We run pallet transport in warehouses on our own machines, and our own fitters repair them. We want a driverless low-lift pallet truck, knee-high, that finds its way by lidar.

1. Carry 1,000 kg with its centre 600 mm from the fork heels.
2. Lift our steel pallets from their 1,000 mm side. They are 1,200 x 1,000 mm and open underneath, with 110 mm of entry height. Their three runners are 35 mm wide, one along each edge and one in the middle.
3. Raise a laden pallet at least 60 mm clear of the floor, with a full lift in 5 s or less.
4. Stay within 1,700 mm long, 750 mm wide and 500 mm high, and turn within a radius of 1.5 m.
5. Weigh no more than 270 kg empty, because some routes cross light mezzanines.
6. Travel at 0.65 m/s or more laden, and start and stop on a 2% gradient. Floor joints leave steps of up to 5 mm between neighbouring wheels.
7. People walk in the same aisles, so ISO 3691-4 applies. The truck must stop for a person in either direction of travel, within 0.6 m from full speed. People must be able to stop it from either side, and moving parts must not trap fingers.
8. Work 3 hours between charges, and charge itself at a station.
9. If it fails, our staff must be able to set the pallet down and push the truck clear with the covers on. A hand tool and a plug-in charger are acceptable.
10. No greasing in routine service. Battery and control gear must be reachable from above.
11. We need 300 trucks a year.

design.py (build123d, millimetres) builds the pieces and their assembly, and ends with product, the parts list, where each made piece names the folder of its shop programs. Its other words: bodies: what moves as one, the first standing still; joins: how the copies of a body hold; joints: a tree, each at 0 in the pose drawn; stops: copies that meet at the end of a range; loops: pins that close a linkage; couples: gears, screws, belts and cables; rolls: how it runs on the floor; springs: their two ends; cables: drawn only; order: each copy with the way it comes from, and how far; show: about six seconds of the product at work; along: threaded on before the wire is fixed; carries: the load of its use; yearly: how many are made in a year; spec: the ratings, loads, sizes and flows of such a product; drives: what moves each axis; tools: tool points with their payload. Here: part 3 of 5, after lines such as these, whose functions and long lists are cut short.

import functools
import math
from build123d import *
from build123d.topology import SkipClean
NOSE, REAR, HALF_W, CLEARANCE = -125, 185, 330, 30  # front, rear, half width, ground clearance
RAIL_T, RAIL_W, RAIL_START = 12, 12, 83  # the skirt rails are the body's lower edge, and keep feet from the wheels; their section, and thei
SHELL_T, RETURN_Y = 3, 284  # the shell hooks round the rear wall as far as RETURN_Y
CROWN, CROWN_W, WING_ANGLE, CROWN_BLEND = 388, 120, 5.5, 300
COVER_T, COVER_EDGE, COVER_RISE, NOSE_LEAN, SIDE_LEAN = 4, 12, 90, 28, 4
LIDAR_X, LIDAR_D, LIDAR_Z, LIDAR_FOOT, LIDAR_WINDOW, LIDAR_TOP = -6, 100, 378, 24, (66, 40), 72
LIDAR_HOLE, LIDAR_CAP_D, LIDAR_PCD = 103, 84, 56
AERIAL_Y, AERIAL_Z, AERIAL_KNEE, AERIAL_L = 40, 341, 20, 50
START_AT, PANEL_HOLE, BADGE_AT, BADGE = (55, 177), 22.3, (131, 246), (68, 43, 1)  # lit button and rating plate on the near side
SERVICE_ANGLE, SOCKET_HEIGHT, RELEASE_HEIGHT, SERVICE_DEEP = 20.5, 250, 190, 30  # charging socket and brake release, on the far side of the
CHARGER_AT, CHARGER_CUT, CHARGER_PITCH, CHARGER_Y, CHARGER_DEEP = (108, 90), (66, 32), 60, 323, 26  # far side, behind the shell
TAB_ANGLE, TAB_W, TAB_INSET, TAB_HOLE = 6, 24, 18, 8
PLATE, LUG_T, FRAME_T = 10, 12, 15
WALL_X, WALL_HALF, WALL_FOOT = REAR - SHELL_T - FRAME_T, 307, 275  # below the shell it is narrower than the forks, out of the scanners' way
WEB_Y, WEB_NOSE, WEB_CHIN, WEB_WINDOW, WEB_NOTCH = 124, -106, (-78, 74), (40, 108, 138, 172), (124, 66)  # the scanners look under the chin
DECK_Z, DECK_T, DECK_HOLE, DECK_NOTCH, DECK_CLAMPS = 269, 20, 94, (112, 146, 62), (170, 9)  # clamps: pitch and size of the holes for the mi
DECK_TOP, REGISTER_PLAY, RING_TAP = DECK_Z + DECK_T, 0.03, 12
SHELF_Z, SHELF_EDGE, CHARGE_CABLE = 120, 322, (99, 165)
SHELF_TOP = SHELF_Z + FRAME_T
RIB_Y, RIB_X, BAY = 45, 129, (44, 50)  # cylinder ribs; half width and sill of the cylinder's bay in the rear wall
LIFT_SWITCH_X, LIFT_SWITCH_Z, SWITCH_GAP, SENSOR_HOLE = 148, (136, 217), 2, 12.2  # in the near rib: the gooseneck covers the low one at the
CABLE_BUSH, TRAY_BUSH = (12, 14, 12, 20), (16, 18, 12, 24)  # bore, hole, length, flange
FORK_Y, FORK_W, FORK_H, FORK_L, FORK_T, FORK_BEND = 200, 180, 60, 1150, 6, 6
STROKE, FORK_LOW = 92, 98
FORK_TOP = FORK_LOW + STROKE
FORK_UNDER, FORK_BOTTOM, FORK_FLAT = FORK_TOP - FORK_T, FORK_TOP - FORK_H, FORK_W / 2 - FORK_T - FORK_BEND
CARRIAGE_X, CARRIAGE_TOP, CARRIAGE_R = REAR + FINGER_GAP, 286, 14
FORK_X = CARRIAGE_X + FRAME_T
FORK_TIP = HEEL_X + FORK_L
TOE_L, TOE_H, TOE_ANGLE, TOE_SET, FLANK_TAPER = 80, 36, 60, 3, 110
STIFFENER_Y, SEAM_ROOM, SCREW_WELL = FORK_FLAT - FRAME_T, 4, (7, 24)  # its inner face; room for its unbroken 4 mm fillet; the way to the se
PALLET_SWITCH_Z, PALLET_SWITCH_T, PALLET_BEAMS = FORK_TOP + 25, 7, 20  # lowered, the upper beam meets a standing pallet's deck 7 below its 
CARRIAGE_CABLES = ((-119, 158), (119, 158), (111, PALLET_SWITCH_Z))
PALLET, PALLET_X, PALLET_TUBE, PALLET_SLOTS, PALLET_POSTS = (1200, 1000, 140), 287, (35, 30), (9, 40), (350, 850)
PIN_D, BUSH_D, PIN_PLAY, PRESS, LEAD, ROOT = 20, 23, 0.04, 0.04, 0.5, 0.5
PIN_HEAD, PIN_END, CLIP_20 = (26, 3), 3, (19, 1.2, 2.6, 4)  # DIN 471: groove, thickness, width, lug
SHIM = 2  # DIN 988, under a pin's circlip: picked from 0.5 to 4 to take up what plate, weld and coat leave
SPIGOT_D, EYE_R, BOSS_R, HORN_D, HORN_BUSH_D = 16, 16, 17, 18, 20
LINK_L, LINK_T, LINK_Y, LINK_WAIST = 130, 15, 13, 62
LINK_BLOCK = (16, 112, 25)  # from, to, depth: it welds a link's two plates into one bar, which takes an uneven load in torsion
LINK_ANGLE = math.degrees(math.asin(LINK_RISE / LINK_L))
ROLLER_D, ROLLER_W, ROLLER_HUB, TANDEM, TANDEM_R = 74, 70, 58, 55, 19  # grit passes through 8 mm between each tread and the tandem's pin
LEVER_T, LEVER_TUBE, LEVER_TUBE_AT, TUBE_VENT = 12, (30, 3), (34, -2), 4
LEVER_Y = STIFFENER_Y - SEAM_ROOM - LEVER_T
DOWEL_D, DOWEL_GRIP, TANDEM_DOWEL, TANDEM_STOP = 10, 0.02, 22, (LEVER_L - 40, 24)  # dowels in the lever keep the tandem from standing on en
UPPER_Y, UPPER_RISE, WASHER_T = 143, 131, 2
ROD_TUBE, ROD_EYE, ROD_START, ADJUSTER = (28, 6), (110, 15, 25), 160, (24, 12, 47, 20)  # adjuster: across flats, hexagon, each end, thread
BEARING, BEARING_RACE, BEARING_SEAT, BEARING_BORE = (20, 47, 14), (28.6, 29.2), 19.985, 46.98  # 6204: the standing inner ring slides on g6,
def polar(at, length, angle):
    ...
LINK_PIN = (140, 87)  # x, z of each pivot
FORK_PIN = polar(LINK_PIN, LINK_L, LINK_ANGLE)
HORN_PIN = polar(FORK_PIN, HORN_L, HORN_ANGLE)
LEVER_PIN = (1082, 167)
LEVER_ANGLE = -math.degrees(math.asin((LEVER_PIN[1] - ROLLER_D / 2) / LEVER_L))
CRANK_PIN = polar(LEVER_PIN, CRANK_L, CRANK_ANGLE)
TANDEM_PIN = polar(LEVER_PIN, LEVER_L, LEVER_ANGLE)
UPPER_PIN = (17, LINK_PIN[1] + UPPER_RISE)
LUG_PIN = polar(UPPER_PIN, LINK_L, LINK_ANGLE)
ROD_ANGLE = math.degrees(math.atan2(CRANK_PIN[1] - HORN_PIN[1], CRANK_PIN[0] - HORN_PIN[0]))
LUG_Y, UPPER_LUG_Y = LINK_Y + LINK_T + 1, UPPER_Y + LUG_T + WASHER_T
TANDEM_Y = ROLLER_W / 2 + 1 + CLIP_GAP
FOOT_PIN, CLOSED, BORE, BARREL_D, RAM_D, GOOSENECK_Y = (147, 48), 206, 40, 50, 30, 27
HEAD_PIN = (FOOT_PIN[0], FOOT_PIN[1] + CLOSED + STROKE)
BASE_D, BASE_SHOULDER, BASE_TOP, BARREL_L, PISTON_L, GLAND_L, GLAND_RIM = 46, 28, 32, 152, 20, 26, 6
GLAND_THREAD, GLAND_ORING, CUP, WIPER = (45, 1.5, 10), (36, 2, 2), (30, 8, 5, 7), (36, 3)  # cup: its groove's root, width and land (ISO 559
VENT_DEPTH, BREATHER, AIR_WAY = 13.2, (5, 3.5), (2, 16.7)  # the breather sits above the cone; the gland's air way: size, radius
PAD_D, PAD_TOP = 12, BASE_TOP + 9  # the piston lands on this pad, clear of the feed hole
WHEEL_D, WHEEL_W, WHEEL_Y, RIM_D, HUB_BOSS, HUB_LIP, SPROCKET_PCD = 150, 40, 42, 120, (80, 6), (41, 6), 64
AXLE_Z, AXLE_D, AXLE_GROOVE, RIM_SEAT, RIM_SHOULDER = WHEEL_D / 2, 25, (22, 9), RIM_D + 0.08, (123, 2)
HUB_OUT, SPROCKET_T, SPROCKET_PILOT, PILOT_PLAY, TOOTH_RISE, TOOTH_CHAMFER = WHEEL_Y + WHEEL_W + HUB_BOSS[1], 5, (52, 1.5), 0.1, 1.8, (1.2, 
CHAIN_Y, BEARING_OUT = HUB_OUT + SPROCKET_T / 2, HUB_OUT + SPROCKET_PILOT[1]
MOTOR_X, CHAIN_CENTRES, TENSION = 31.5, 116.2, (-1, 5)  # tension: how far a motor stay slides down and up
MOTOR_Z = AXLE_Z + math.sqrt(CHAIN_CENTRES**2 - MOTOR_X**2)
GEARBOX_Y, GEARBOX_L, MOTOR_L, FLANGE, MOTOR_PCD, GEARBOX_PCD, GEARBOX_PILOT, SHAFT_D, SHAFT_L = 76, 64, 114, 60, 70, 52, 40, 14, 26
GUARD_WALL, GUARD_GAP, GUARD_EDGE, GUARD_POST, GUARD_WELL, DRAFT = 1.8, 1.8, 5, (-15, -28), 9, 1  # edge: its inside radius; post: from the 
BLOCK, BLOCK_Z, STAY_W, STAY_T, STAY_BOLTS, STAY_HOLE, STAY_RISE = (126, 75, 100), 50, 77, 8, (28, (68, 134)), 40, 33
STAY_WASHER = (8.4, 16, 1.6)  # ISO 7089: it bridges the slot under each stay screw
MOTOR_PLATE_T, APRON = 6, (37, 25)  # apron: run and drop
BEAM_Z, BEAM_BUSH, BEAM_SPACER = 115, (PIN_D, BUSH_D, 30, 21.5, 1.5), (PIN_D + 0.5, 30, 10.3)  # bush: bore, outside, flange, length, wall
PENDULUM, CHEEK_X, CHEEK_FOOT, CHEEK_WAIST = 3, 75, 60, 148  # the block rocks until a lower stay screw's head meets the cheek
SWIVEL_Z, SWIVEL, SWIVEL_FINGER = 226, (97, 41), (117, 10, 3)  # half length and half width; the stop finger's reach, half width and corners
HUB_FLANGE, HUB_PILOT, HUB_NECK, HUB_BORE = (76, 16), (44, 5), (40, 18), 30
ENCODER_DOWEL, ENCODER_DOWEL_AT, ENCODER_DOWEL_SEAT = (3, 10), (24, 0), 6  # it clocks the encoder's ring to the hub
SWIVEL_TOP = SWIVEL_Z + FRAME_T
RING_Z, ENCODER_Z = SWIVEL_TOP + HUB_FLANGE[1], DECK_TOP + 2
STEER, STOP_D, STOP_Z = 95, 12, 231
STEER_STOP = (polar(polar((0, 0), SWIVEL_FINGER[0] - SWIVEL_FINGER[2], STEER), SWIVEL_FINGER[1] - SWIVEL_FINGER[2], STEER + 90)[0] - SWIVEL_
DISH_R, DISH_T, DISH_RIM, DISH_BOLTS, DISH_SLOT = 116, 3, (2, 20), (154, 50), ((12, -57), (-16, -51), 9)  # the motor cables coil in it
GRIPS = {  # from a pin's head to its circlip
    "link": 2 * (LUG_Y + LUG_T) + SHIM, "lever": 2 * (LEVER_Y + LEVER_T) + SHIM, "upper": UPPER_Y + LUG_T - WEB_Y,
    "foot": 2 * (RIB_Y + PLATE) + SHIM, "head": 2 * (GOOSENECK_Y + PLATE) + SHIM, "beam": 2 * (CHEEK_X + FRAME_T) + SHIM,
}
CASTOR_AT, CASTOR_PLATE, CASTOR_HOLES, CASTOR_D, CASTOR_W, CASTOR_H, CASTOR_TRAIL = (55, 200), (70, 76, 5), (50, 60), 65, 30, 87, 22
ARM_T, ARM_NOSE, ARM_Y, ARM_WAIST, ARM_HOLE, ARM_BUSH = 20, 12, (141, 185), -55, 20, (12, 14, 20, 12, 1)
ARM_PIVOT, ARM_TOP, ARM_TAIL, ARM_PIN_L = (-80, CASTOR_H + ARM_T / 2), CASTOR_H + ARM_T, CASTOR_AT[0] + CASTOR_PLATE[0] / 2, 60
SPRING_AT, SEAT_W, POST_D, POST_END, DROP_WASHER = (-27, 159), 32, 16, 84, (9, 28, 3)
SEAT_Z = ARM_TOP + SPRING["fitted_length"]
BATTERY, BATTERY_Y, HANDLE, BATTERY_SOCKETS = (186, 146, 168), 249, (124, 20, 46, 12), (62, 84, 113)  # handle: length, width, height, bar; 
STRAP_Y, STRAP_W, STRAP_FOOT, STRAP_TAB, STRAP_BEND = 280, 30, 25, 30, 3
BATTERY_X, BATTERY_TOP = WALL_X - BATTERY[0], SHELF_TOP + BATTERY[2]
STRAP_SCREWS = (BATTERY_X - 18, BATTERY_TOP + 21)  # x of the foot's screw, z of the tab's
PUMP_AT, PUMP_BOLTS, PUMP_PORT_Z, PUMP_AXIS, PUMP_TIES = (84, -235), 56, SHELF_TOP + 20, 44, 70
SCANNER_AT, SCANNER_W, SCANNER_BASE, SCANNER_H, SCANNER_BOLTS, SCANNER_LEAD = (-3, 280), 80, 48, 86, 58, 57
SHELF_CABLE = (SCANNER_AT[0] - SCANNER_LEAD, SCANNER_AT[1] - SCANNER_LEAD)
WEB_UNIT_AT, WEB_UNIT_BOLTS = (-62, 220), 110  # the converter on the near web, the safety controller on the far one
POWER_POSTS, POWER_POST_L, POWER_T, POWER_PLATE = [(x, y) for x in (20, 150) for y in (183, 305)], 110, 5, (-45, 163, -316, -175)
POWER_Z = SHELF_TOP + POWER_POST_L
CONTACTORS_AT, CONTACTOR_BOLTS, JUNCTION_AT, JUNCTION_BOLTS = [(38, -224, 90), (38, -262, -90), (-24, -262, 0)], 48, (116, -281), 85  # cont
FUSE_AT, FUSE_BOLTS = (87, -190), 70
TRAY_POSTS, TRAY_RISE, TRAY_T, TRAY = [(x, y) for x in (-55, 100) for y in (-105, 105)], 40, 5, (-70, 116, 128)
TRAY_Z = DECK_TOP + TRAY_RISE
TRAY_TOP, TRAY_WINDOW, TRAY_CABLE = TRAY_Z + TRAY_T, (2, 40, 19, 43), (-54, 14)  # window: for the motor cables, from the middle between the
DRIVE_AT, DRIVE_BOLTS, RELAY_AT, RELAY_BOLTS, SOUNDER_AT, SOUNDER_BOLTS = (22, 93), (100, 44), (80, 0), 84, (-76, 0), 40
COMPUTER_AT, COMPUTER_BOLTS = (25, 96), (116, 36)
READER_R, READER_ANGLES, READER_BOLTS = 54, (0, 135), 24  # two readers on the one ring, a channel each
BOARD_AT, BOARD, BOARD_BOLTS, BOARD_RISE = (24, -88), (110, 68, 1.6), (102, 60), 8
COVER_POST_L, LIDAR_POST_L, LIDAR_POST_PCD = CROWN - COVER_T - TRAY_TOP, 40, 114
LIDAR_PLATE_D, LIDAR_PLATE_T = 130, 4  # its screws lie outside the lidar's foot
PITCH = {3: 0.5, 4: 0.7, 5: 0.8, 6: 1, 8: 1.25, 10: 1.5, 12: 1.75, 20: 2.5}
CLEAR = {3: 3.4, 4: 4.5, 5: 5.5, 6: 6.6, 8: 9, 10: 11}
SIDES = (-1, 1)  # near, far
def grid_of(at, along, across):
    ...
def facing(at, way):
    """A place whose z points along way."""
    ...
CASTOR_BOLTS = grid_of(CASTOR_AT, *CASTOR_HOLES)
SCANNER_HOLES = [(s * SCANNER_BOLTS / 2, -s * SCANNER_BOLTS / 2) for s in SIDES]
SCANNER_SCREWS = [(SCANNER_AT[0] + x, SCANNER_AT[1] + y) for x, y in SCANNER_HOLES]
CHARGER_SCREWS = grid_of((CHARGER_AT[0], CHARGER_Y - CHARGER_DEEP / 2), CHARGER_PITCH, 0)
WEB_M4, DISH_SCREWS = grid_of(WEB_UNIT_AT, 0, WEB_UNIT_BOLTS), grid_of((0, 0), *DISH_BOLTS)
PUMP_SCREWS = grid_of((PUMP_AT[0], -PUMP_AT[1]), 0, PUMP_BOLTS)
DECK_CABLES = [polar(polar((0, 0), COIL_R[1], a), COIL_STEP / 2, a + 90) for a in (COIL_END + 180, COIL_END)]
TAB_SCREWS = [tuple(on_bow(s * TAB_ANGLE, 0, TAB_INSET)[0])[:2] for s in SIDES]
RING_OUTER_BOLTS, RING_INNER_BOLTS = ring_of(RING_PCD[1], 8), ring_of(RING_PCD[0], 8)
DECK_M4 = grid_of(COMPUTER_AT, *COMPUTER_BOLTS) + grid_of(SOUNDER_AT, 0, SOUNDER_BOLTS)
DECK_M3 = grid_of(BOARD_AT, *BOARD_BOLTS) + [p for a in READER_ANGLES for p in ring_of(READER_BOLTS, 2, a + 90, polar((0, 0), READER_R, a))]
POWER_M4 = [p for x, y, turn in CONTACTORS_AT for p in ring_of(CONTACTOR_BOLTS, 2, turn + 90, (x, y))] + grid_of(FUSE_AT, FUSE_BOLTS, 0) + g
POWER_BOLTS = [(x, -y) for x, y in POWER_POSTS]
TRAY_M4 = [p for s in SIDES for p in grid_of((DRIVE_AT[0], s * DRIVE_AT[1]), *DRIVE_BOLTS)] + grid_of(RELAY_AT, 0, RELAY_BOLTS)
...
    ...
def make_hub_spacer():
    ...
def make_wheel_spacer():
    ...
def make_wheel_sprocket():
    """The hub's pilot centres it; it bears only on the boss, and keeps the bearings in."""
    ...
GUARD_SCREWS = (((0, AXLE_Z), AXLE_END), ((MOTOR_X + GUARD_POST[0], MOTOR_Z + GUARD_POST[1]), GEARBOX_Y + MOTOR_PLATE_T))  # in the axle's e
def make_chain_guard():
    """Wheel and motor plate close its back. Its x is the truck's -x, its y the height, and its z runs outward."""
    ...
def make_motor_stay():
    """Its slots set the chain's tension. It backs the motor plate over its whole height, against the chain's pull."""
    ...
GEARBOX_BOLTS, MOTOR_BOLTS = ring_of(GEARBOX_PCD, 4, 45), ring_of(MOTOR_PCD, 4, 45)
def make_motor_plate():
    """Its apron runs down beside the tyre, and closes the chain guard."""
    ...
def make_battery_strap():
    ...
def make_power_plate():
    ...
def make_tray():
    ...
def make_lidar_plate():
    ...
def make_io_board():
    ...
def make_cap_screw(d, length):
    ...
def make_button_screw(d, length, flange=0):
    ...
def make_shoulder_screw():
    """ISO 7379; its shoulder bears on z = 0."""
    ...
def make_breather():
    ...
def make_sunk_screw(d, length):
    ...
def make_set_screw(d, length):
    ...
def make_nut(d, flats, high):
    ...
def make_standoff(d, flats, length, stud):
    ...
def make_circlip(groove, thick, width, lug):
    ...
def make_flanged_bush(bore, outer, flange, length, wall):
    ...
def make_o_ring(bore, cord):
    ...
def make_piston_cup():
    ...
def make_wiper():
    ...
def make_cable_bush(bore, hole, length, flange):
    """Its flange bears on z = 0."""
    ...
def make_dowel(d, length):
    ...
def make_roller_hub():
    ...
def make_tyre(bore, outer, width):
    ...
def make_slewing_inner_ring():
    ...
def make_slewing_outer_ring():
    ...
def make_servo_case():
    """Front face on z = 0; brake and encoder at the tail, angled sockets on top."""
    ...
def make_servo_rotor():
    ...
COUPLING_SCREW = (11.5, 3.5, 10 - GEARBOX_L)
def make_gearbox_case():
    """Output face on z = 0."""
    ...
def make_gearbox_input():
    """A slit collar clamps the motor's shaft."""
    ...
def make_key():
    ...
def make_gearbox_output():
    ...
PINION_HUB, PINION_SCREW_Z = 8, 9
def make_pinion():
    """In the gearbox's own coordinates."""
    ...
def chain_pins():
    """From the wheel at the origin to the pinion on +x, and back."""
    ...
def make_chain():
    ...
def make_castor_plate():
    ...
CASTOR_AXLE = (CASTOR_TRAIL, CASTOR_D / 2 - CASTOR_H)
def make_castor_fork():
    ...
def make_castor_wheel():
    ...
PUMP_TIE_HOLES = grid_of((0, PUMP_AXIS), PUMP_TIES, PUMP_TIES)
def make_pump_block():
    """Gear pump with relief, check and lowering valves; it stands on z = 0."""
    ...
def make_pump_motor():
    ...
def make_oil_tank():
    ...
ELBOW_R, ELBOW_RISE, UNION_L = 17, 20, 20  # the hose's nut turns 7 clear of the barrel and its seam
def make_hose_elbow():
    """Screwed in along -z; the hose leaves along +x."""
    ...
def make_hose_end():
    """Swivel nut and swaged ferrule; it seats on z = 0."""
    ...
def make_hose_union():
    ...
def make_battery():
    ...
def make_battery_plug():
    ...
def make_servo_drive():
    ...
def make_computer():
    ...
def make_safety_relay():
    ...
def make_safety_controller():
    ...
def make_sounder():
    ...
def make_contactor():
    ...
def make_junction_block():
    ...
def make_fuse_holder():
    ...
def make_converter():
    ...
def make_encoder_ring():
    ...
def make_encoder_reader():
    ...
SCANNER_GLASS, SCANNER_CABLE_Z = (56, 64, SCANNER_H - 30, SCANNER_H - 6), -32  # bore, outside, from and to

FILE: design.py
def make_scanner_case():
    """It hangs from z = 0; its cable leaves at a corner."""
    half, (neck, outer, start, end) = SCANNER_W / 2, SCANNER_GLASS
    with BuildPart() as case:
        block(-half, half, -half, half, -SCANNER_BASE, 0, 14)
        turned((0, -SCANNER_BASE), (outer / 2, -SCANNER_BASE), (outer / 2, -start), (neck / 2, -start), (neck / 2, -end), (outer / 2 - 2, -end), (outer / 2 - 2, -SCANNER_H, 2), (0, -SCANNER_H))
        rod((10 - half, 10 - half, SCANNER_CABLE_Z), (-1, -1, 0), 12, 10 * math.sqrt(2))
        drill(SCANNER_HOLES, CLEAR[5])
    return case.part


def make_scanner_window():
    neck, outer, start, end = SCANNER_GLASS
    with BuildPart() as glass:
        turned((neck / 2, -start), (outer / 2, -start), (outer / 2 - 2, -end), (neck / 2, -end))
    return glass.part


def make_barrel_sensor(bezel=0):
    """M12 x 1; the thread runs down from z = 0, and it looks along +z."""
    with BuildPart() as sensor:
        turned((0, 0), (6, 0), (6, -42), (4.5, -42), (4.5, -48), (0, -48))
        if bezel:
            rod((0, 0, 0), (0, 0, 1), 16, bezel)
    return sensor.part


def make_pallet_switch():
    with BuildPart() as switch:
        block(-20, 20, -18, 18, 0, PALLET_SWITCH_T, 3)
        for s in SIDES:
            rod((0, s * PALLET_BEAMS / 2, PALLET_SWITCH_T), (0, 0, 1), 12, 1)
        drill(grid_of((0, 0), PALLET_SWITCH_PITCH, 0), CLEAR[4])
    return switch.part


PAD_PITCH, PAD_STUD, CHARGER_H = 34, CHARGER_DEEP + 7, 50


def make_charging_block():
    """It hangs under the shelf; its face is z = 0."""
    top = CHARGER_AT[1] - SHELF_Z
    with BuildPart() as body:
        block(-38, 38, top, top + CHARGER_H, -CHARGER_DEEP, 0, 2)
        drill(grid_of((0, 0), PAD_PITCH, 0), CLEAR[5])
        for s in SIDES:
            rod((s * CHARGER_PITCH / 2, top, -CHARGER_DEEP / 2), (0, 1, 0), CLEAR[5], CHARGER_H, Mode.SUBTRACT)
    return body.part


def make_charging_pad():
    with BuildPart() as pad:
        block(-12, 12, -12, 12, 0, 2, 3)
        rod((0, 0, 0), (0, 0, -1), 5, PAD_STUD)  # terminal stud
    return pad.part


# ---- Bought units on the outside
def make_lidar_case():
    r, (glass, high), cap = LIDAR_D / 2, LIDAR_WINDOW, LIDAR_CAP_D / 2
    with BuildPart() as case:
        turned((0, 0), (r, 0), (r, LIDAR_FOOT - 7, 2), (glass / 2 + 2, LIDAR_FOOT), (glass / 2 - 3, LIDAR_FOOT), (glass / 2 - 3, LIDAR_FOOT + high), (glass / 2 + 2, LIDAR_FOOT + high), (cap, LIDAR_TOP - 5), (cap, LIDAR_TOP, 2), (0, LIDAR_TOP))
        rod((0, 0, 0), (0, 0, -1), 14, 8)  # Ethernet and supply socket
        drill([(x - LIDAR_X, y) for x, y in LIDAR_BOLTS], 4, 0, 10)
    return case.part


def make_lidar_window():
    return make_ring(LIDAR_WINDOW[0] - 6, LIDAR_WINDOW[0], LIDAR_WINDOW[1])


def make_panel_body(d, deep, collar, high):
    """A button's or lamp's body; the panel's face is z = 0."""
    with BuildPart() as body:
        turned((0, -deep), (d / 2 - 1, -deep), (d / 2 - 1, -14), (d / 2, -14), (d / 2, 0), (collar / 2, 0), (collar / 2, high, 0.8), (0, high))
    return body.part


def make_panel_cap(d, z, high):
    with BuildPart() as cap:
        turned((0, z), (d / 2, z), (d / 2, z + high, 0.7 * high), (0, z + high))
    return cap.part


def make_release_barrel():
    """The key is kept by the supervisor."""
    with BuildPart() as barrel:
        turned((0, 3), (9, 3), (9, 7, 1), (0, 7))
        block(-1, 1, -4, 4, 4, 7, mode=Mode.SUBTRACT)
    return barrel.part


STOP_COLLAR, STOP_CAP = (20, 4), (30, 8, 18)


def make_stop_head():
    d, low, top = STOP_CAP
    with BuildPart() as head:
        turned((0, STOP_COLLAR[1]), (6.5, STOP_COLLAR[1]), (6.5, low), (d / 2, low, 1), (d / 2, top, 7), (0, top))
    return head.part


def make_aerial():
    """A hinged whip, turned upright."""
    upright = Vector(math.cos(math.radians(NOSE_LEAN)), 0, math.sin(math.radians(NOSE_LEAN)))
    with BuildPart() as aerial:
        turned((0, -12), (3, -12), (3, 0), (5.5, 0), (5.5, 9), (4.5, 10), (4.5, AERIAL_KNEE), (0, AERIAL_KNEE))
        rod((0, -5.2, AERIAL_KNEE), (0, 1, 0), 11, 10.4)
        revolve(facing((0, 0, AERIAL_KNEE), upright) * (Plane.XZ * outline((0, 0), (4.8, 0), (3.8, AERIAL_L, 2.5), (0, AERIAL_L))), Axis((0, 0, AERIAL_KNEE), upright))
    return aerial.part


def make_pallet():
    """Welded tube on three runners, with a slatted deck."""
    (length, width, high), (wide, deep), (slots, gap) = PALLET, PALLET_TUBE, PALLET_SLOTS
    rails = (wide / 2 - width / 2, 0, width / 2 - wide / 2)
    with BuildPart() as pallet:
        block(0, length, -width / 2, width / 2, high - deep, high)
        for k in range(slots):
            x = (k + 0.5) * length / slots
            for s in SIDES:
                block(x - gap / 2, x + gap / 2, s * wide / 2, s * (width / 2 - wide), 0, high, mode=Mode.SUBTRACT)
        for y in rails:
            block(0, length, y - wide / 2, y + wide / 2, 0, deep)
            for x in (deep / 2, *PALLET_POSTS, length - deep / 2):
                block(x - deep / 2, x + deep / 2, y - wide / 2, y + wide / 2, deep, high - deep)
    return pallet.part


# ---- Places
def upright(y, thick, at=(0, 0), angle=0, out=-1):
    """A plate in a side view, from y outward by thick on the side out; its drawing's origin is at (x, z)."""
    return Pos(at[0], max(y, y + out * thick), at[1]) * Rot(90, 0, 0) * Rot(0, 0, angle)


def across(at, y, way=1):
    return facing((at[0], y, at[1]), (0, way, 0))


def down(points, z):
    return [Pos(x, y, z) for x, y in points]


def from_below(points, z):
    return [facing((x, y, z), (0, 0, -1)) for x, y in points]


def clipped(pins, grip):
    return [pin * Pos(0, 0, -grip - 1.35) for pin in pins]


def shimmed(pins, grip):
    return [pin * Pos(0, 0, -grip) for pin in pins]


def mirrored(points):
    """Points of the far side, on the near side and then on the far one."""
    return [(x, s * y) for s in SIDES for x, y in points]


FORKS = [s * FORK_Y for s in SIDES]
PAIRS = [(y, s) for y in FORKS for s in SIDES]  # each fork, and each side of it
ROLLERS = [(y, (TANDEM_PIN[0] + s * TANDEM, TANDEM_PIN[1])) for y, s in PAIRS]
HALVES = (Rot(0, 0, 180), Rot(0, 0, 0))  # the near drive is the far one turned about the swivel
RODS = [Pos(HORN_PIN[0], y, HORN_PIN[1]) * Rot(0, -ROD_ANGLE, 0) for y in FORKS]
CYLINDER = Pos(FOOT_PIN[0], 0, FOOT_PIN[1])
RAM, GLAND = CYLINDER * Pos(0, 0, PAD_TOP + STROKE), CYLINDER * Pos(0, 0, BASE_SHOULDER + BARREL_L)

ELBOW = CYLINDER * Location(Plane(PORT_AT, x_dir=(0, 0, 1), z_dir=PORT_OUT))
CHAIN = Location(Plane((0, 0, AXLE_Z), x_dir=(MOTOR_X, 0, MOTOR_Z - AXLE_Z), z_dir=(0, 1, 0)))
WHEEL_PHASE, PINION_PHASE = (math.degrees(math.atan2(pin[1], pin[0] - x)) for pin, x in ((chain_pins()[-10], 0), (max(chain_pins()), CHAIN_CENTRES)))
WHEELS = [half * CHAIN * Rot(0, 0, WHEEL_PHASE) for half in HALVES]
OUTPUTS = [half * CHAIN * Pos(CHAIN_CENTRES, 0, GEARBOX_Y) * Rot(0, 0, PINION_PHASE) for half in HALVES]
GEARBOXES = [half * Location(Plane((MOTOR_X, GEARBOX_Y, MOTOR_Z), x_dir=(-1, 0, 0), z_dir=(0, 1, 0))) for half in HALVES]
MOTORS = [box * Pos(0, 0, -GEARBOX_L) for box in GEARBOXES]
GUARDS = [half * Location(Plane((0, 0, 0), x_dir=(-1, 0, 0), z_dir=(0, 1, 0))) for half in HALVES]
STAY_SEATS = [half * facing((BLOCK[0] / 2 + STAY_T, *at), (1, 0, 0)) for half in HALVES for at in STAY_SCREWS]
BEAM = facing((-CHEEK_X - FRAME_T, 0, BEAM_Z), (-1, 0, 0))
POSTS, WEB_FACE = mirrored([SPRING_AT]), WEB_Y + FRAME_T
CASTORS = [Pos(CASTOR_AT[0], s * CASTOR_AT[1], CASTOR_H) for s in SIDES]
SCANNERS = [Pos(SCANNER_AT[0], s * SCANNER_AT[1], SHELF_Z) * Rot(0, 0, 45 * s - 45) for s in SIDES]
PUMP, PACK = Pos(*PUMP_AT, SHELF_TOP), Pos(BATTERY_X, BATTERY_Y, SHELF_TOP)
DRIVES = [Pos(DRIVE_AT[0], s * DRIVE_AT[1], TRAY_TOP) * Rot(0, 0, 90 - 90 * s) for s in SIDES]
CHARGER, START = across(CHARGER_AT, CHARGER_Y), across(START_AT, -HALF_W, -1)
SOCKET, RELEASE = (facing(*seat) for seat in SERVICE_SEATS)
BOW_NUT = Pos(0, 0, -SHELL_T - 3.15)  # a nut bears on the hollow of the bow with its corners
READERS = [Rot(0, 0, a) * Pos(READER_R, 0, DECK_TOP) for a in READER_ANGLES]
UNION = across((PUMP_AT[0], PUMP_PORT_Z), PUMP_AT[1] + 42)
HOSE_ENDS = [ELBOW * facing((ELBOW_RISE, 0, ELBOW_R), (1, 0, 0)), UNION * Pos(0, 0, UNION_L)]
STOPS, AERIALS = [facing(*seat) for seat in STOP_SEATS], [facing(*seat) for seat in AERIAL_SEATS]
RESET, LAMP = facing(*RESET_SEAT), facing(*LAMP_SEAT)
TIP_SENSORS = [facing((FORK_TIP - TOE_SET, y, FORK_UNDER - TOE_H / 2), (1, 0, 0)) for y in FORKS]
LIFT_SENSORS = [across(at, -GOOSENECK_Y - PLATE - SWITCH_GAP) for at in LIFT_SWITCHES]
LINK_PINS = [across(at, s * (FORK_Y + LUG_Y + LUG_T), s) for at in (LINK_PIN, FORK_PIN) for s in SIDES]
LEVER_PINS = [across(TANDEM_PIN, s * (FORK_Y + LEVER_Y + LEVER_T), s) for s in SIDES]
UPPER_PINS, LUG_PINS = ([across(at, s * (UPPER_Y + LUG_T), s) for s in SIDES] for at in (UPPER_PIN, LUG_PIN))
FOOT, HEAD = across(FOOT_PIN, RIB_Y + PLATE), across(HEAD_PIN, GOOSENECK_Y + PLATE)
ROLLER_BEARINGS = [across(at, y + s * (ROLLER_W / 2 - BEARING[2]), s) for y, at in ROLLERS for s in SIDES]
WHEEL_BEARINGS = [wheel * Pos(0, 0, y) for wheel in WHEELS for y in (AXLE_SHOULDER, BEARING_OUT - BEARING[2])]
TANDEM_STOP_AT, TUBE_AT = (polar(polar(LEVER_PIN, along, LEVER_ANGLE), aside, LEVER_ANGLE + 90) for along, aside in (TANDEM_STOP, LEVER_TUBE_AT))
ROD_NUT = (ADJUSTER[3], 30, 10)  # ISO 4035

if __name__ == "__main__":
    web, shelf, rib, link_lug = make_web(), make_shelf(), make_cylinder_rib(), make_link_lug()
    fork, toe, heel, gusset, heel_lug = make_fork(), make_toe(), make_heel(), make_heel_gusset(), make_heel_lug()
    gooseneck, upper_lug, lower_link, upper_link = make_gooseneck(), make_upper_lug(), make_lower_link(), make_upper_link()
    lever_arm, tandem_plate, circlip, shim = make_lever_arm(), make_tandem_plate(), make_circlip(*CLIP_20), make_ring(PIN_D + 0.1, 28, SHIM)
    inner_ring, outer_ring = make_ring(BEARING[0], BEARING_RACE[0], BEARING[2]), make_ring(BEARING_RACE[1], BEARING[1], BEARING[2], 0.3)
    bush = {length: make_ring(PIN_D, BUSH_D, length, 0.3) for length in (10, 12, 15, 20, 25)}

    def at_each(places, piece):
        return [place * piece for place in places]

    assembly = Compound(children=[
        Plane.YZ.offset(WALL_X).location * make_rear_wall(),  # Rear wall-1
        *[upright(s * WEB_Y, FRAME_T, out=s) * web for s in SIDES],  # Web
        Pos(0, 0, DECK_Z) * make_deck(),  # Deck-1
        *at_each((Pos(0, 0, SHELF_TOP) * Rot(180, 0, 0), Pos(0, 0, SHELF_Z)), shelf),  # Shelf
        *at_each((Pos(0, 0, CLEARANCE + RAIL_T) * Rot(180, 0, 0), Pos(0, 0, CLEARANCE)), make_skirt_rail()),  # Skirt rail
        *[upright(s * RIB_Y, PLATE, out=s) * rib for s in SIDES],  # Cylinder rib
        *[upright(y + s * LUG_Y, LUG_T, out=s) * link_lug for y, s in PAIRS],  # Link lug
        *at_each([upright(s * (ARM_Y[1] + 2), PLATE, out=s) for s in SIDES], make_castor_lug()),  # Castor lug
        *at_each([Pos(*at, SEAT_Z) * half for at, half in zip(POSTS, HALVES)], make_spring_seat()),  # Spring seat
        Location() * make_shell(),  # Shell-1
        *at_each([Pos(*at, DECK_TOP) * Rot(0, 0, -s * TAB_ANGLE) for s, at in zip(SIDES, TAB_SCREWS)], make_shell_tab()),  # Shell tab
        *at_each(down(TAB_SCREWS, DECK_TOP + SHELL_T), make_button_screw(5, 10, 11.8)),  # Bow screw
        *at_each([facing((REAR, y, z), (1, 0, 0)) for y, z in WALL_M6[:-1]], make_button_screw(6, 12, 13.6)),  # Back screw
        across(BADGE_AT, -HALF_W, -1) * make_rating_plate(),  # Rating plate-1
        Location() * make_cover(),  # Cover-1
        *at_each(down(TRAY_POSTS, CROWN), make_button_screw(5, 12)),  # Cover screw

        Plane.YZ.offset(CARRIAGE_X).location * make_carriage(),  # Carriage-1
        *[Pos(0, y, 0) * fork for y in FORKS],  # Fork
        *at_each([upright(y + s * FORK_FLAT, FRAME_T, out=-s) for y, s in PAIRS], make_fork_stiffener()),  # Fork stiffener
        *[Pos(FORK_TIP - TOE_SET, y, FORK_UNDER - TOE_H) * toe for y in FORKS],  # Toe
        *[upright(y + FORK_FLAT, 2 * FORK_FLAT) * heel for y in FORKS],  # Heel
        *[upright(y + s * FORK_FLAT, FORK_T, out=-s) * gusset for y, s in PAIRS],  # Heel gusset
        *[upright(y + s * LUG_Y, LUG_T, out=s) * heel_lug for y, s in PAIRS],  # Heel lug
        *[upright(s * GOOSENECK_Y, PLATE, out=s) * gooseneck for s in SIDES],  # Gooseneck
        *[upright(s * UPPER_LUG_Y, LUG_T, out=s) * upper_lug for s in SIDES],  # Upper lug

        *[upright(y + s * LINK_Y, LINK_T, LINK_PIN, LINK_ANGLE, s) * lower_link for y, s in PAIRS],  # Lower link
        *at_each([Pos(LINK_PIN[0], y, LINK_PIN[1]) * Rot(0, -LINK_ANGLE, 0) * Pos(0, 0, -LINK_BLOCK[2] / 2) for y in FORKS], make_link_block()),  # Link block
        *[across(at, y + s * LINK_Y, s) * bush[15] for y, s in PAIRS for at in (LINK_PIN, FORK_PIN)],  # Link bush
        *at_each([across(HORN_PIN, y - LINK_Y - LINK_T) for y in FORKS], make_horn_pin()),  # Horn pin
        *at_each(LINK_PINS, make_link_pin()),  # Link pin
        *at_each(shimmed(LINK_PINS, GRIPS["link"]), shim),  # Link shim
        *at_each(clipped(LINK_PINS, GRIPS["link"]), circlip),  # Link circlip
        *[upright(s * UPPER_Y, LUG_T, UPPER_PIN, LINK_ANGLE, s) * upper_link for s in SIDES],  # Upper link
        *[across(at, s * y, s) * bush[12] for at, y in ((UPPER_PIN, UPPER_Y), (LUG_PIN, UPPER_LUG_Y)) for s in SIDES],  # Upper bush
        *at_each([across(at, s * y, s) for s in SIDES for at, y in ((UPPER_PIN, WEB_Y + FRAME_T), (UPPER_PIN, UPPER_Y - WASHER_T), (LUG_PIN, UPPER_Y + LUG_T))], make_ring(PIN_D + 0.2, 32, WASHER_T)),  # Thrust washer
        *at_each(UPPER_PINS, make_upper_pin()),  # Upper pin
        *at_each(LUG_PINS, make_lug_pin()),  # Lug pin
        *at_each(clipped(UPPER_PINS, GRIPS["upper"]), circlip),  # Upper circlip
        *at_each([r * Pos(0, ROD_EYE[2] / 2, 0) * Rot(90, 0, 0) for r in RODS], make_rod_eye()),  # Rod eye
        *at_each([across(HORN_PIN, y - ROD_EYE[2] / 2) for y in FORKS], make_ring(HORN_D, HORN_BUSH_D, ROD_EYE[2], 0.3)),  # Eye bush
        *at_each([r * facing(((ROD_EYE[0] + ROD_START) / 2, 0, 0), (1, 0, 0)) for r in RODS], make_rod_adjuster()),  # Rod adjuster
        *at_each([r * facing((ROD_EYE[0], 0, 0), (1, 0, 0)) for r in RODS], make_nut(*ROD_NUT)),  # Fine lock nut
        *at_each([r * facing((ROD_START - ROD_NUT[2], 0, 0), (1, 0, 0)) for r in RODS], make_nut(*ROD_NUT)),  # Coarse lock nut
        *at_each([r * Pos(ROD_START, 0, 0) * Rot(90, 0, 0) for r in RODS], make_rod_tube()),  # Rod tube
        *at_each([across(CRANK_PIN, y + 1 - LEVER_Y) for y in FORKS], make_rod_head()),  # Rod head
        *[across(CRANK_PIN, y + s * (LEVER_Y - 1), -s) * bush[25] for y, s in PAIRS],  # Head bush
        *[upright(y + s * LEVER_Y, LEVER_T, LEVER_PIN, LEVER_ANGLE, s) * lever_arm for y, s in PAIRS],  # Lever arm
        *at_each([across(TUBE_AT, y - LEVER_Y) for y in FORKS], make_lever_tube()),  # Lever tube
        *at_each([across(TANDEM_STOP_AT, y + s * (LEVER_Y + LEVER_T), -s) for y, s in PAIRS], make_dowel(DOWEL_D, TANDEM_DOWEL)),  # Tandem dowel
        *[across(LEVER_PIN, y + s * LEVER_Y, s) * bush[12] for y, s in PAIRS],  # Lever bush
        *at_each([across(LEVER_PIN, y + s * STIFFENER_Y, -s) for y, s in PAIRS], make_lever_spacer()),  # Lever spacer
        *at_each([across(CRANK_PIN, y - CRANK_PIN_L / 2) for y in FORKS], make_crank_pin()),  # Crank pin
        *at_each([across(LEVER_PIN, y) for y in FORKS], make_lever_shaft()),  # Lever shaft
        *at_each(from_below([(LEVER_PIN[0], y + s * SHAFT_SCREW_Y) for y, s in PAIRS], LEVER_PIN[1] - SHAFT_GROOVE[0] / 2 - 10), make_set_screw(6, 10)),  # Shaft set screw
        *at_each(LEVER_PINS, make_lever_pin()),  # Lever pin
        *at_each(shimmed(LEVER_PINS, GRIPS["lever"]), shim),  # Lever shim
        *at_each(clipped(LEVER_PINS, GRIPS["lever"]), circlip),  # Lever circlip
        *[upright(y + s * TANDEM_Y, PLATE, TANDEM_PIN, out=s) * tandem_plate for y, s in PAIRS],  # Tandem plate
        *[across(TANDEM_PIN, y + s * TANDEM_Y, s) * bush[10] for y, s in PAIRS],  # Tandem bush
        *at_each([across(at, y) for y, at in ROLLERS], make_roller_axle()),  # Roller axle
        *at_each([across(at, y + s * ROLLER_W / 2, s) for y, at in ROLLERS for s in SIDES], make_ring(PIN_D + 0.1, 28, 1)),  # Roller shim
        *at_each([across(at, y - ROLLER_SPACER[2] / 2) for y, at in ROLLERS], make_roller_spacer()),  # Roller spacer
        *at_each([across(at, y) for y, at in ROLLERS], make_roller_hub()),  # Roller hub
        *at_each([across(at, y - ROLLER_W / 2) for y, at in ROLLERS], make_tyre(ROLLER_HUB, ROLLER_D, ROLLER_W)),  # Roller tread
        *at_each(ROLLER_BEARINGS, inner_ring),  # Roller bearing inner
        *at_each(ROLLER_BEARINGS, outer_ring),  # Roller bearing outer

        CYLINDER * make_cylinder_base(),  # Cylinder base-1
        CYLINDER * Pos(0, 0, BASE_SHOULDER) * make_cylinder_barrel(),  # Cylinder barrel-1
        GLAND * make_gland(),  # Gland-1
        GLAND * facing((BARREL_D / 2, 0, -VENT_DEPTH), (1, 0, 0)) * make_breather(),  # Breather-1
        GLAND * Pos(0, 0, GLAND_ORING[2] - GLAND_L + GLAND_GROOVE[1] / 2) * make_o_ring(GLAND_GROOVE[0], GLAND_ORING[1]),  # Gland O-ring-1
        GLAND * Pos(0, 0, GLAND_RIM - WIPER[1]) * make_wiper(),  # Rod wiper-1
        RAM * make_ram(),  # Ram-1
        RAM * Pos(0, 0, CUP[2] + (CUP[1] - CUP[3]) / 2) * make_piston_cup(),  # Piston cup-1
        across(HEAD_PIN, -10) * bush[20],  # Ram bush-1
        *[across(FOOT_PIN, s * 0.5, s) * bush[20] for s in SIDES],  # Foot bush
        *at_each([across(FOOT_PIN, s * RIB_Y, -s) for s in SIDES], make_foot_spacer()),  # Foot spacer
        FOOT * make_foot_pin(),  # Foot pin-1
        HEAD * make_head_pin(),  # Head pin-1
        *at_each(shimmed([FOOT], GRIPS["foot"]) + shimmed([HEAD], GRIPS["head"]), shim),  # Cylinder shim
        *at_each(clipped([FOOT], GRIPS["foot"]) + clipped([HEAD], GRIPS["head"]), circlip),  # Cylinder circlip
        ELBOW * make_hose_elbow(),  # Hose elbow-1
        PUMP * make_pump_block(),  # Pump block-1
        PUMP * make_pump_motor(),  # Pump motor-1
        PUMP * make_oil_tank(),  # Oil tank-1
        *at_each([PUMP * facing((s * 25, y, z), (s, 0, 0)) for s in SIDES for y, z in PUMP_TIE_HOLES], make_cap_screw(6, 16)),  # Flange screw
        UNION * make_hose_union(),  # Hose union-1
        *at_each(HOSE_ENDS, make_hose_end()),  # Hose end
        *at_each(from_below([(x, -y) for x, y in PUMP_SCREWS], SHELF_Z), make_sunk_screw(8, 25)),  # Pump screw

        Pos(0, 0, RING_Z) * make_slewing_outer_ring(),  # Slewing outer ring-1
        Pos(0, 0, RING_Z) * make_slewing_inner_ring(),  # Slewing inner ring-1
        *at_each(from_below(RING_OUTER_BOLTS, RING_Z + 5.4), make_cap_screw(5, 20)),  # Ring screw
        *at_each([across(STEER_STOP, s * WEB_FACE, s) for s in SIDES], make_cap_screw(STOP_D, 30)),  # Steering stop
        Pos(0, 0, SWIVEL_Z) * make_swivel_plate(),  # Swivel plate-1
        *at_each([half * Plane.YZ.offset(CHEEK_X).location for half in HALVES], make_cheek()),  # Cheek
        Pos(0, 0, SWIVEL_TOP) * make_cable_dish(),  # Cable dish-1
        *at_each(down(DISH_SCREWS, SWIVEL_TOP + DISH_T), make_sunk_screw(4, 12)),  # Dish screw
        Pos(0, 0, RING_Z) * make_steering_hub(),  # Steering hub-1
        *at_each(from_below(RING_INNER_BOLTS, SWIVEL_Z), make_sunk_screw(5, 45)),  # Swivel screw
        Pos(0, 0, ENCODER_Z) * make_encoder_ring(),  # Encoder ring-1
        facing((-HUB_NECK[0] / 2 - 6, 0, ENCODER_Z + 14), (-1, 0, 0)) * make_set_screw(4, 6),  # Encoder set screw-1
        Pos(*ENCODER_DOWEL_AT, ENCODER_Z - ENCODER_DOWEL_SEAT) * make_dowel(*ENCODER_DOWEL),  # Encoder dowel-1
        *at_each(READERS, make_encoder_reader()),  # Encoder reader
        *at_each(down(DECK_M3[4:], DECK_TOP + 12), make_cap_screw(3, 20)),  # Reader screw
        BEAM * make_beam(),  # Beam-1
        *at_each([facing((s * CHEEK_X, 0, BEAM_Z), (-s, 0, 0)) for s in SIDES], make_beam_spacer()),  # Beam spacer
        *at_each(shimmed([BEAM], GRIPS["beam"]), shim),  # Beam shim
        *at_each(clipped([BEAM], GRIPS["beam"]), circlip),  # Beam circlip
        Location() * make_axle_block(),  # Axle block-1
        *at_each([facing((s * BLOCK[0] / 2, 0, BEAM_Z), (s, 0, 0)) for s in SIDES], make_flanged_bush(*BEAM_BUSH)),  # Beam bush
        across((0, AXLE_Z), 0) * make_drive_axle(),  # Drive axle-1
        facing((0, 0, AXLE_Z - AXLE_GROOVE[0] / 2 - 12), (0, 0, -1)) * make_set_screw(8, 12),  # Axle set screw-1
        *at_each([w * Pos(0, 0, WHEEL_Y) for w in WHEELS], make_wheel_hub()),  # Wheel hub
        *at_each([w * Pos(0, 0, WHEEL_Y) for w in WHEELS], make_tyre(RIM_D, WHEEL_D, WHEEL_W)),  # Drive tyre
        *at_each(WHEEL_BEARINGS, inner_ring),  # Wheel bearing inner
        *at_each(WHEEL_BEARINGS, outer_ring),  # Wheel bearing outer
        *at_each([w * Pos(0, 0, AXLE_SHOULDER + BEARING[2]) for w in WHEELS], make_hub_spacer()),  # Hub spacer
        *at_each([w * Pos(0, 0, AXLE_SHOULDER + BEARING[2]) for w in WHEELS], make_wheel_spacer()),  # Wheel spacer
        *at_each([w * Pos(0, 0, HUB_OUT) for w in WHEELS], make_wheel_sprocket()),  # Wheel sprocket
        *at_each([w * p for w in WHEELS for p in down(SPROCKET_BOLTS, HUB_OUT + SPROCKET_T)], make_sunk_screw(5, 16)),  # Sprocket screw
        *[across((0, AXLE_Z), s * (BEARING_OUT + 0.15), s) * circlip for s in SIDES],  # Wheel circlip
        *at_each([half * Plane.YZ.offset(BLOCK[0] / 2).location for half in HALVES], make_motor_stay()),  # Motor stay
        *at_each([half * upright(GEARBOX_Y, MOTOR_PLATE_T, (MOTOR_X, MOTOR_Z), out=1) for half in HALVES], make_motor_plate()),  # Motor plate
        *at_each(STAY_SEATS, make_ring(*STAY_WASHER)),  # Stay washer
        *at_each([seat * Pos(0, 0, STAY_WASHER[2]) for seat in STAY_SEATS], make_cap_screw(8, 20)),  # Stay screw
        *at_each(GEARBOXES, make_gearbox_case()),  # Gearbox case
        *at_each(GEARBOXES, make_gearbox_input()),  # Gearbox input
        *at_each([box * facing(COUPLING_SCREW, (0, 1, 0)) for box in GEARBOXES], make_cap_screw(4, 10)),  # Coupling screw
        *at_each(OUTPUTS, make_gearbox_output()),  # Gearbox output
        *at_each([box * p for box in GEARBOXES for p in down(GEARBOX_BOLTS, MOTOR_PLATE_T)], make_sunk_screw(5, 16)),  # Gearbox screw
        *at_each(MOTORS, make_servo_case()),  # Servo motor
        *at_each(MOTORS, make_servo_rotor()),  # Servo rotor
        *at_each([motor * p for motor in MOTORS for p in from_below(MOTOR_BOLTS, -6)], make_cap_screw(4, 16)),  # Servo screw
        *at_each(OUTPUTS, make_key()),  # Key
        *at_each(OUTPUTS, make_pinion()),  # Pinion
        *at_each([o * facing((-SHAFT_D / 2 - 4, 0, PINION_SCREW_Z), (-1, 0, 0)) for o in OUTPUTS], make_set_screw(4, 4)),  # Pinion set screw
        *at_each([half * CHAIN * Pos(0, 0, CHAIN_Y) for half in HALVES], make_chain()),  # Chain
        *at_each(GUARDS, make_chain_guard()),  # Chain guard
        *at_each([half * across(at, y + GUARD_WALL) for half in HALVES for at, y in GUARD_SCREWS], make_cap_screw(4, 8)),  # Guard screw

        *at_each((Pos(0, 0, ARM_TOP) * Rot(180, 0, 0), Pos(0, 0, CASTOR_H)), make_castor_arm()),  # Castor arm
        *at_each([across(ARM_PIVOT, s * y, s * way) for s in SIDES for y, way in zip(ARM_Y, SIDES)], make_flanged_bush(*ARM_BUSH)),  # Arm bush
        *at_each([across(ARM_PIVOT, s * WEB_FACE, s) for s in SIDES], make_shoulder_screw()),  # Arm pin
        *at_each(down(POSTS, POST_END), make_guide_post()),  # Guide post
        *at_each(down(POSTS, SEAT_Z + PLATE), make_cap_screw(8, 25)),  # Post screw
        *at_each(down(POSTS, POST_END - DROP_WASHER[2]), make_ring(*DROP_WASHER)),  # Drop washer
        *at_each(from_below(POSTS, POST_END - DROP_WASHER[2]), make_cap_screw(8, 20)),  # Drop screw
        *at_each(down(POSTS, ARM_TOP), make_spring()),  # Spring
        *at_each(CASTORS, make_castor_plate()),  # Castor plate
        *at_each(CASTORS, make_castor_fork()),  # Castor fork
        *at_each([c * across(CASTOR_AXLE, 0) for c in CASTORS], make_castor_wheel()),  # Castor wheel
        *at_each(from_below(mirrored(CASTOR_BOLTS), CASTOR_H - CASTOR_PLATE[2]), make_button_screw(8, 16)),  # Castor screw

        PACK * make_battery(),  # Battery-1
        PACK * make_battery_plug(),  # Battery plug-1
        upright(STRAP_Y + STRAP_W / 2, STRAP_W) * make_battery_strap(),  # Battery strap-1
        *at_each([Pos(STRAP_SCREWS[0], STRAP_Y, SHELF_TOP + SHELL_T), facing((WALL_X - SHELL_T, STRAP_Y, STRAP_SCREWS[1]), (-1, 0, 0))], make_cap_screw(6, 12)),  # Strap screw

        *at_each(down(POWER_BOLTS, SHELF_TOP), make_standoff(6, 10, POWER_POST_L, 10)),  # Power post
        Pos(0, 0, POWER_Z) * make_power_plate(),  # Power plate-1
        *at_each(down(POWER_BOLTS, POWER_Z + POWER_T), make_cap_screw(6, 12)),  # Power plate screw
        *at_each([Pos(x, y, POWER_Z + POWER_T) * Rot(0, 0, turn) for x, y, turn in CONTACTORS_AT], make_contactor()),  # Contactor
        Pos(*FUSE_AT, POWER_Z + POWER_T) * make_fuse_holder(),  # Main fuse-1
        Pos(*JUNCTION_AT, POWER_Z + POWER_T) * make_junction_block(),  # Junction block-1
        *at_each(down(POWER_M4, POWER_Z + POWER_T + 3), make_cap_screw(4, 8)),  # Switchgear screw
        across(WEB_UNIT_AT, -WEB_FACE, -1) * make_converter(),  # Converter-1
        across(WEB_UNIT_AT, WEB_FACE) * make_safety_controller(),  # Safety controller-1
        *at_each([across(at, s * (WEB_FACE + 3), s) for s in SIDES for at in WEB_M4], make_cap_screw(4, 12)),  # Web screw
        Pos(*COMPUTER_AT, DECK_TOP) * make_computer(),  # Computer-1
        Pos(*SOUNDER_AT, DECK_TOP) * make_sounder(),  # Sounder-1
        *at_each(down(DECK_M4, DECK_TOP + 3), make_cap_screw(4, 10)),  # Deck screw
        *at_each(down(DECK_M3[:4], DECK_TOP), make_standoff(3, 5.5, BOARD_RISE, 6)),  # Board post
        Pos(*BOARD_AT, DECK_TOP + BOARD_RISE) * make_io_board(),  # IO board-1
        *at_each(down(DECK_M3[:4], DECK_TOP + BOARD_RISE + BOARD[2]), make_cap_screw(3, 6)),  # Board screw
        *at_each(down(TRAY_POSTS, DECK_TOP), make_standoff(5, 8, TRAY_RISE, 8)),  # Tray post
        Pos(0, 0, TRAY_Z) * make_tray(),  # Tray-1
        Pos(*TRAY_CABLE, TRAY_TOP) * make_cable_bush(*TRAY_BUSH),  # Tray bush-1
        *at_each(from_below(DECK_CABLES, DECK_Z), make_cable_bush(*TRAY_BUSH)),  # Deck bush
        *at_each(down(mirrored([SHELF_CABLE]), SHELF_TOP) + [facing((CARRIAGE_X, *at), (-1, 0, 0)) for at in CARRIAGE_CABLES] + down([CHARGE_CABLE], SHELF_TOP), make_cable_bush(*CABLE_BUSH)),  # Cable bush
        *at_each(down(TRAY_POSTS, TRAY_TOP), make_standoff(5, 8, COVER_POST_L, 10)),  # Cover post
        *at_each(DRIVES, make_servo_drive()),  # Servo drive
        Pos(*RELAY_AT, TRAY_TOP) * make_safety_relay(),  # Safety relay-1
        *at_each(down(TRAY_M4, TRAY_TOP + 3), make_cap_screw(4, 8)),  # Tray screw
        *at_each(down(LIDAR_POSTS, TRAY_TOP), make_standoff(4, 7, LIDAR_POST_L, 6)),  # Lidar post
        Pos(0, 0, LIDAR_Z - LIDAR_PLATE_T) * make_lidar_plate(),  # Lidar plate-1
        *at_each(down(LIDAR_POSTS, LIDAR_Z), make_sunk_screw(4, 12)),  # Lidar plate screw
        Pos(LIDAR_X, 0, LIDAR_Z) * make_lidar_case(),  # Lidar-1
        Pos(LIDAR_X, 0, LIDAR_Z + LIDAR_FOOT) * make_lidar_window(),  # Lidar window-1
        *at_each(from_below(LIDAR_BOLTS, LIDAR_Z - LIDAR_PLATE_T), make_cap_screw(4, 10)),  # Lidar screw
        *at_each(SCANNERS, make_scanner_case()),  # Scanner
        *at_each(SCANNERS, make_scanner_window()),  # Scanner window
        *at_each(from_below(mirrored(SCANNER_SCREWS), SHELF_Z - SCANNER_BASE), make_cap_screw(5, 60)),  # Scanner screw
        *at_each(TIP_SENSORS, make_barrel_sensor(2)),  # Tip sensor
        *at_each(LIFT_SENSORS, make_barrel_sensor()),  # Lift switch
        *at_each([p * Pos(0, 0, -FORK_T - 4) for p in TIP_SENSORS] + [across(at, y) for y in (-RIB_Y - PLATE - 4, -RIB_Y) for at in LIFT_SWITCHES], make_nut(12, 17, 4)),  # Sensor nut
        facing((FORK_X, 0, PALLET_SWITCH_Z), (1, 0, 0)) * make_pallet_switch(),  # Pallet switch-1
        *at_each([facing((FORK_X + PALLET_SWITCH_T, y, z), (1, 0, 0)) for y, z in PALLET_SWITCH_BOLTS], make_cap_screw(4, 16)),  # Switch screw
        CHARGER * make_charging_block(),  # Charging block-1
        *at_each([CHARGER * Pos(s * PAD_PITCH / 2, 0, 0) for s in SIDES], make_charging_pad()),  # Charging pad
        *at_each([CHARGER * Pos(s * PAD_PITCH / 2, 0, -CHARGER_DEEP - 4.7) for s in SIDES], make_nut(5, 8, 4.7)),  # Terminal nut
        *at_each(from_below(CHARGER_SCREWS, SHELF_Z - CHARGER_H), make_cap_screw(5, 60)),  # Charger screw
        START * make_panel_body(22, 36, 29, 3),  # Start button-1
        START * make_panel_cap(23, 3, 2),  # Start lens-1
        START * Pos(0, 0, -SHELL_T - 3) * make_nut(22, 27, 3),  # Start nut-1
        SOCKET * make_panel_body(22, SERVICE_DEEP, 29, 3),  # Charging socket-1
        SOCKET * make_panel_cap(26, 3, 5),  # Socket cap-1
        RELEASE * make_panel_body(22, SERVICE_DEEP, 29, 3),  # Release switch-1
        RELEASE * make_release_barrel(),  # Release barrel-1
        *at_each([SOCKET * BOW_NUT, RELEASE * BOW_NUT], make_nut(22, 27, 3)),  # Service nut
        *at_each(STOPS, make_panel_body(16, 32, *STOP_COLLAR)),  # Stop button
        *at_each(STOPS, make_stop_head()),  # Stop head
        *at_each([p * Pos(0, 0, -COVER_T - 2.5) for p in STOPS], make_nut(16, 19, 2.5)),  # Stop nut
        RESET * make_panel_body(12, 22, 18, 5),  # Reset button-1
        RESET * make_panel_cap(13, 5, 4),  # Reset cap-1
        LAMP * make_panel_body(12, 22, 15, 1.5),  # Status lamp-1
        LAMP * make_panel_cap(12, 1.5, 3),  # Status lens-1
        *at_each([p * Pos(0, 0, -COVER_T - 2) for p in (RESET, LAMP)], make_nut(12, 14, 2)),  # Panel nut
        *at_each(AERIALS, make_aerial()),  # Aerial
        *at_each([p * Pos(0, 0, -COVER_T - 3.3) for p in AERIALS], make_nut(6, 10, 3.2)),  # Aerial nut
        Pos(PALLET_X, 0, FORK_TOP + PALLET_TUBE[1] - PALLET[2]) * make_pallet(),  # Pallet-1
    ])


# ---- The product
def one(name, *numbers):
    return [f"{name}-{n}" for n in numbers or (1,)]


def every(name, count):
    return one(name, *range(1, count + 1))


def share(name, side, count=1):
    """The copies of the near (0) or far (1) side, where each side has count."""
    return one(name, *range(side * count + 1, side * count + count + 1))


def both(*names):
    return [copy for name in names for copy in every(name, 2)]


def point(at, y=0):
    return [at[0], y, at[1]]


def thread(male, d, pitch, start, end):
    return {"male": male, "d": d, "pitch": pitch, "from": list(start), "to": list(end)}


def tapped(points, d, z0, z1):
    return [thread(False, d, PITCH[d], (x, y, z0), (x, y, z1)) for x, y in points]


def axial(male, d, pitch, z0, z1):
    return [thread(male, d, pitch, (0, 0, z0), (0, 0, z1))]


def made(material, finish, *names):
    return {name: {"folder": name.lower().replace(" ", "_"), "material": material, "finish": finish} for name in names}


def standard(size, *names, finish="zinc steel"):
    return {name: {"bought": size, "finish": finish} for name in names}


def unit(name, material, finish, grams, threads=()):
    return {"bought": name, "material": material, "finish": finish, "grams": grams, **({"threads": list(threads)} if threads else {})}


def plain_bush(size, grams, *names):
    return {name: unit(f"wrapped composite bush {size}", "mild steel strip with sintered bronze and PTFE lining", "bronze", grams) for name in names}


def standoff(d, length, stud, grams):
    return unit(f"hexagon standoff M{d} x {length}, male-female", "steel", "zinc steel", grams, axial(True, d, PITCH[d], 0, -stud) + axial(False, d, PITCH[d], length, length - min(length - 2, 14)))


def panel_nut(d, pitch, high, grams):
    return unit(f"panel nut M{d} x {pitch}", "brass", "nickel", grams, axial(False, d, pitch, 0, high))


def circlip_of(size, grams):
    return {**unit(f"shaft circlip DIN 471 {size}", "spring steel", "blackened steel", grams), "flexible": True}


S355, S235, ALLOY, SHEET_ALU = "structural steel S355", "mild steel S235", "alloy steel 42CrMo4", "aluminium 5052-H32"
BLACK, GREY = "#1e1e26 paint", "#4a4a50 paint"
SERVO = "servo motor 48 V 400 W 3000 rpm, 60 mm flange, with 24 V spring brake 1.3 N m and encoder"
GEARBOX, CASTOR = "planetary gearbox 60 mm, 10:1", "heavy swivel castor 65 x 30 polyurethane, 200 kg"
POWER_UNIT = "hydraulic power unit 48 V 800 W, 2.3 l/min, relief 120 bar, check valve, 24 V lowering valve with flow limiter and hand lowering screw"
SLEWING, ROLLER = "bolted crossed roller bearing 55 x 120 x 15, static 29.5 kN", "load roller 74 x 70 polyurethane on a steel hub, 600 kg"
LIDAR, SCANNER, ENCODER = "navigation lidar 360 degrees, 24 V 8 W, Ethernet", "safety laser scanner 275 degrees, 24 V 6 W, two OSSD outputs, warning output, field-select inputs", "redundant absolute magnetic ring encoder, bore 40, two independent readers, 5 V, SSI"
STOP, STARTER, RESETTER, LAMP_NAME = "low emergency stop switch for a 16 mm hole in panels to 6 mm, 2 NC", "lit latching push button 22 mm, 24 V", "push button 12 mm, 1 NO", "signal lamp 12 mm, LED 24 V"
CONTACTS, WIRED = "charging contact plate, 2 poles, 60 V 30 A", "keyed touch-proof charging socket 22 mm with cap, 2 poles, 60 V 10 A"
KEY_SWITCH = "key switch 22 mm for the brake release, 24 V 3 A, 1 NO and 1 NC, key free only when off"

pieces = {
    **made(S355, BLACK, "Rear wall", "Web", "Deck", "Shelf", "Skirt rail", "Cylinder rib", "Link lug", "Castor lug", "Spring seat", "Swivel plate", "Cheek"),
    **made(S355, "zinc steel", "Motor stay", "Motor plate"),  # no paint lies in the clamp that holds the chain's tension
    **made(S355, GREY, "Carriage", "Fork stiffener", "Heel lug", "Gooseneck", "Upper lug", "Lower link", "Link block", "Lever arm", "Lever tube", "Rod tube", "Rod head", "Cylinder base", "Cylinder barrel"),
    **made(S235, GREY, "Fork", "Toe", "Heel", "Heel gusset"),
    **made(S355, "zinc steel", "Upper link", "Tandem plate", "Rod eye", "Axle block", "Castor arm", "Guide post", "Foot spacer", "Beam spacer", "Hub spacer", "Wheel spacer", "Roller spacer", "Lever spacer"),
    **made(ALLOY, "blackened steel", "Link pin", "Lever pin", "Upper pin", "Lug pin", "Foot pin", "Head pin", "Lever shaft", "Horn pin", "Crank pin", "Roller axle", "Drive axle", "Beam", "Rod adjuster"),
    **made(ALLOY, "chrome", "Ram"),
    **made("steel C45", "blackened steel", "Steering hub", "Wheel hub", "Wheel sprocket"),
    **made("phosphor bronze", "bronze", "Gland"),
    **made("spring steel", "blackened steel", "Spring"),
    **made("steel DC01", BLACK, "Shell", "Shell tab", "Battery strap"),
    **made("PA6", "dark grey plastic", "Cable dish", "Chain guard"),
    **made("ABS", "#f0ee3c plastic", "Cover"),
    **made(SHEET_ALU, "aluminium", "Power plate", "Tray", "Lidar plate", "Rating plate"),
    **made("FR4", "green", "IO board"),
    **standard("ISO7380 M5x12", "Cover screw"),
    **standard("ISO7380 M8x16", "Castor screw"),
    **standard("ISO4762 M3x6", "Board screw"),
    **standard("ISO4762 M3x20", "Reader screw"),
    **standard("ISO4762 M4x8", "Switchgear screw", "Tray screw", "Guard screw"),
    **standard("ISO4762 M4x10", "Deck screw", "Lidar screw", "Coupling screw"),
    **standard("ISO4762 M4x12", "Web screw"),
    **standard("ISO4762 M4x16", "Servo screw", "Switch screw"),
    **standard("ISO4762 M5x20", "Ring screw"),
    **standard("ISO4762 M5x60", "Scanner screw", "Charger screw"),
    **standard("ISO4762 M6x12", "Strap screw", "Power plate screw"),
    **standard("ISO4762 M6x16", "Flange screw"),
    **standard("ISO4762 M8x20", "Drop screw", "Stay screw"),
    **standard("ISO4762 M8x25", "Post screw"),
    **standard("ISO4762 M12x30", "Steering stop"),
    **standard("ISO10642 M4x12", "Lidar plate screw", "Dish screw"),
    **standard("ISO10642 M5x16", "Sprocket screw", "Gearbox screw"),
    **standard("ISO10642 M5x45", "Swivel screw"),
    **standard("ISO10642 M8x25", "Pump screw"),
    **standard("ISO4026 M4x4", "Pinion set screw"),
    **standard("ISO4026 M4x6", "Encoder set screw"),
    **standard("ISO4026 M6x10", "Shaft set screw"),
    **standard("ISO4026 M8x12", "Axle set screw"),
    **standard("ISO4032 M5", "Terminal nut"),
    **standard("ISO7089 M8", "Stay washer"),
    **standard("ISO2338 3x10", "Encoder dowel", finish="steel"),
    **standard("ISO2338 10x22", "Tandem dowel", finish="steel"),
    **standard("ISO4035 M6", "Aerial nut"),
    **standard("ISO4035 M20x1.5", "Fine lock nut"),
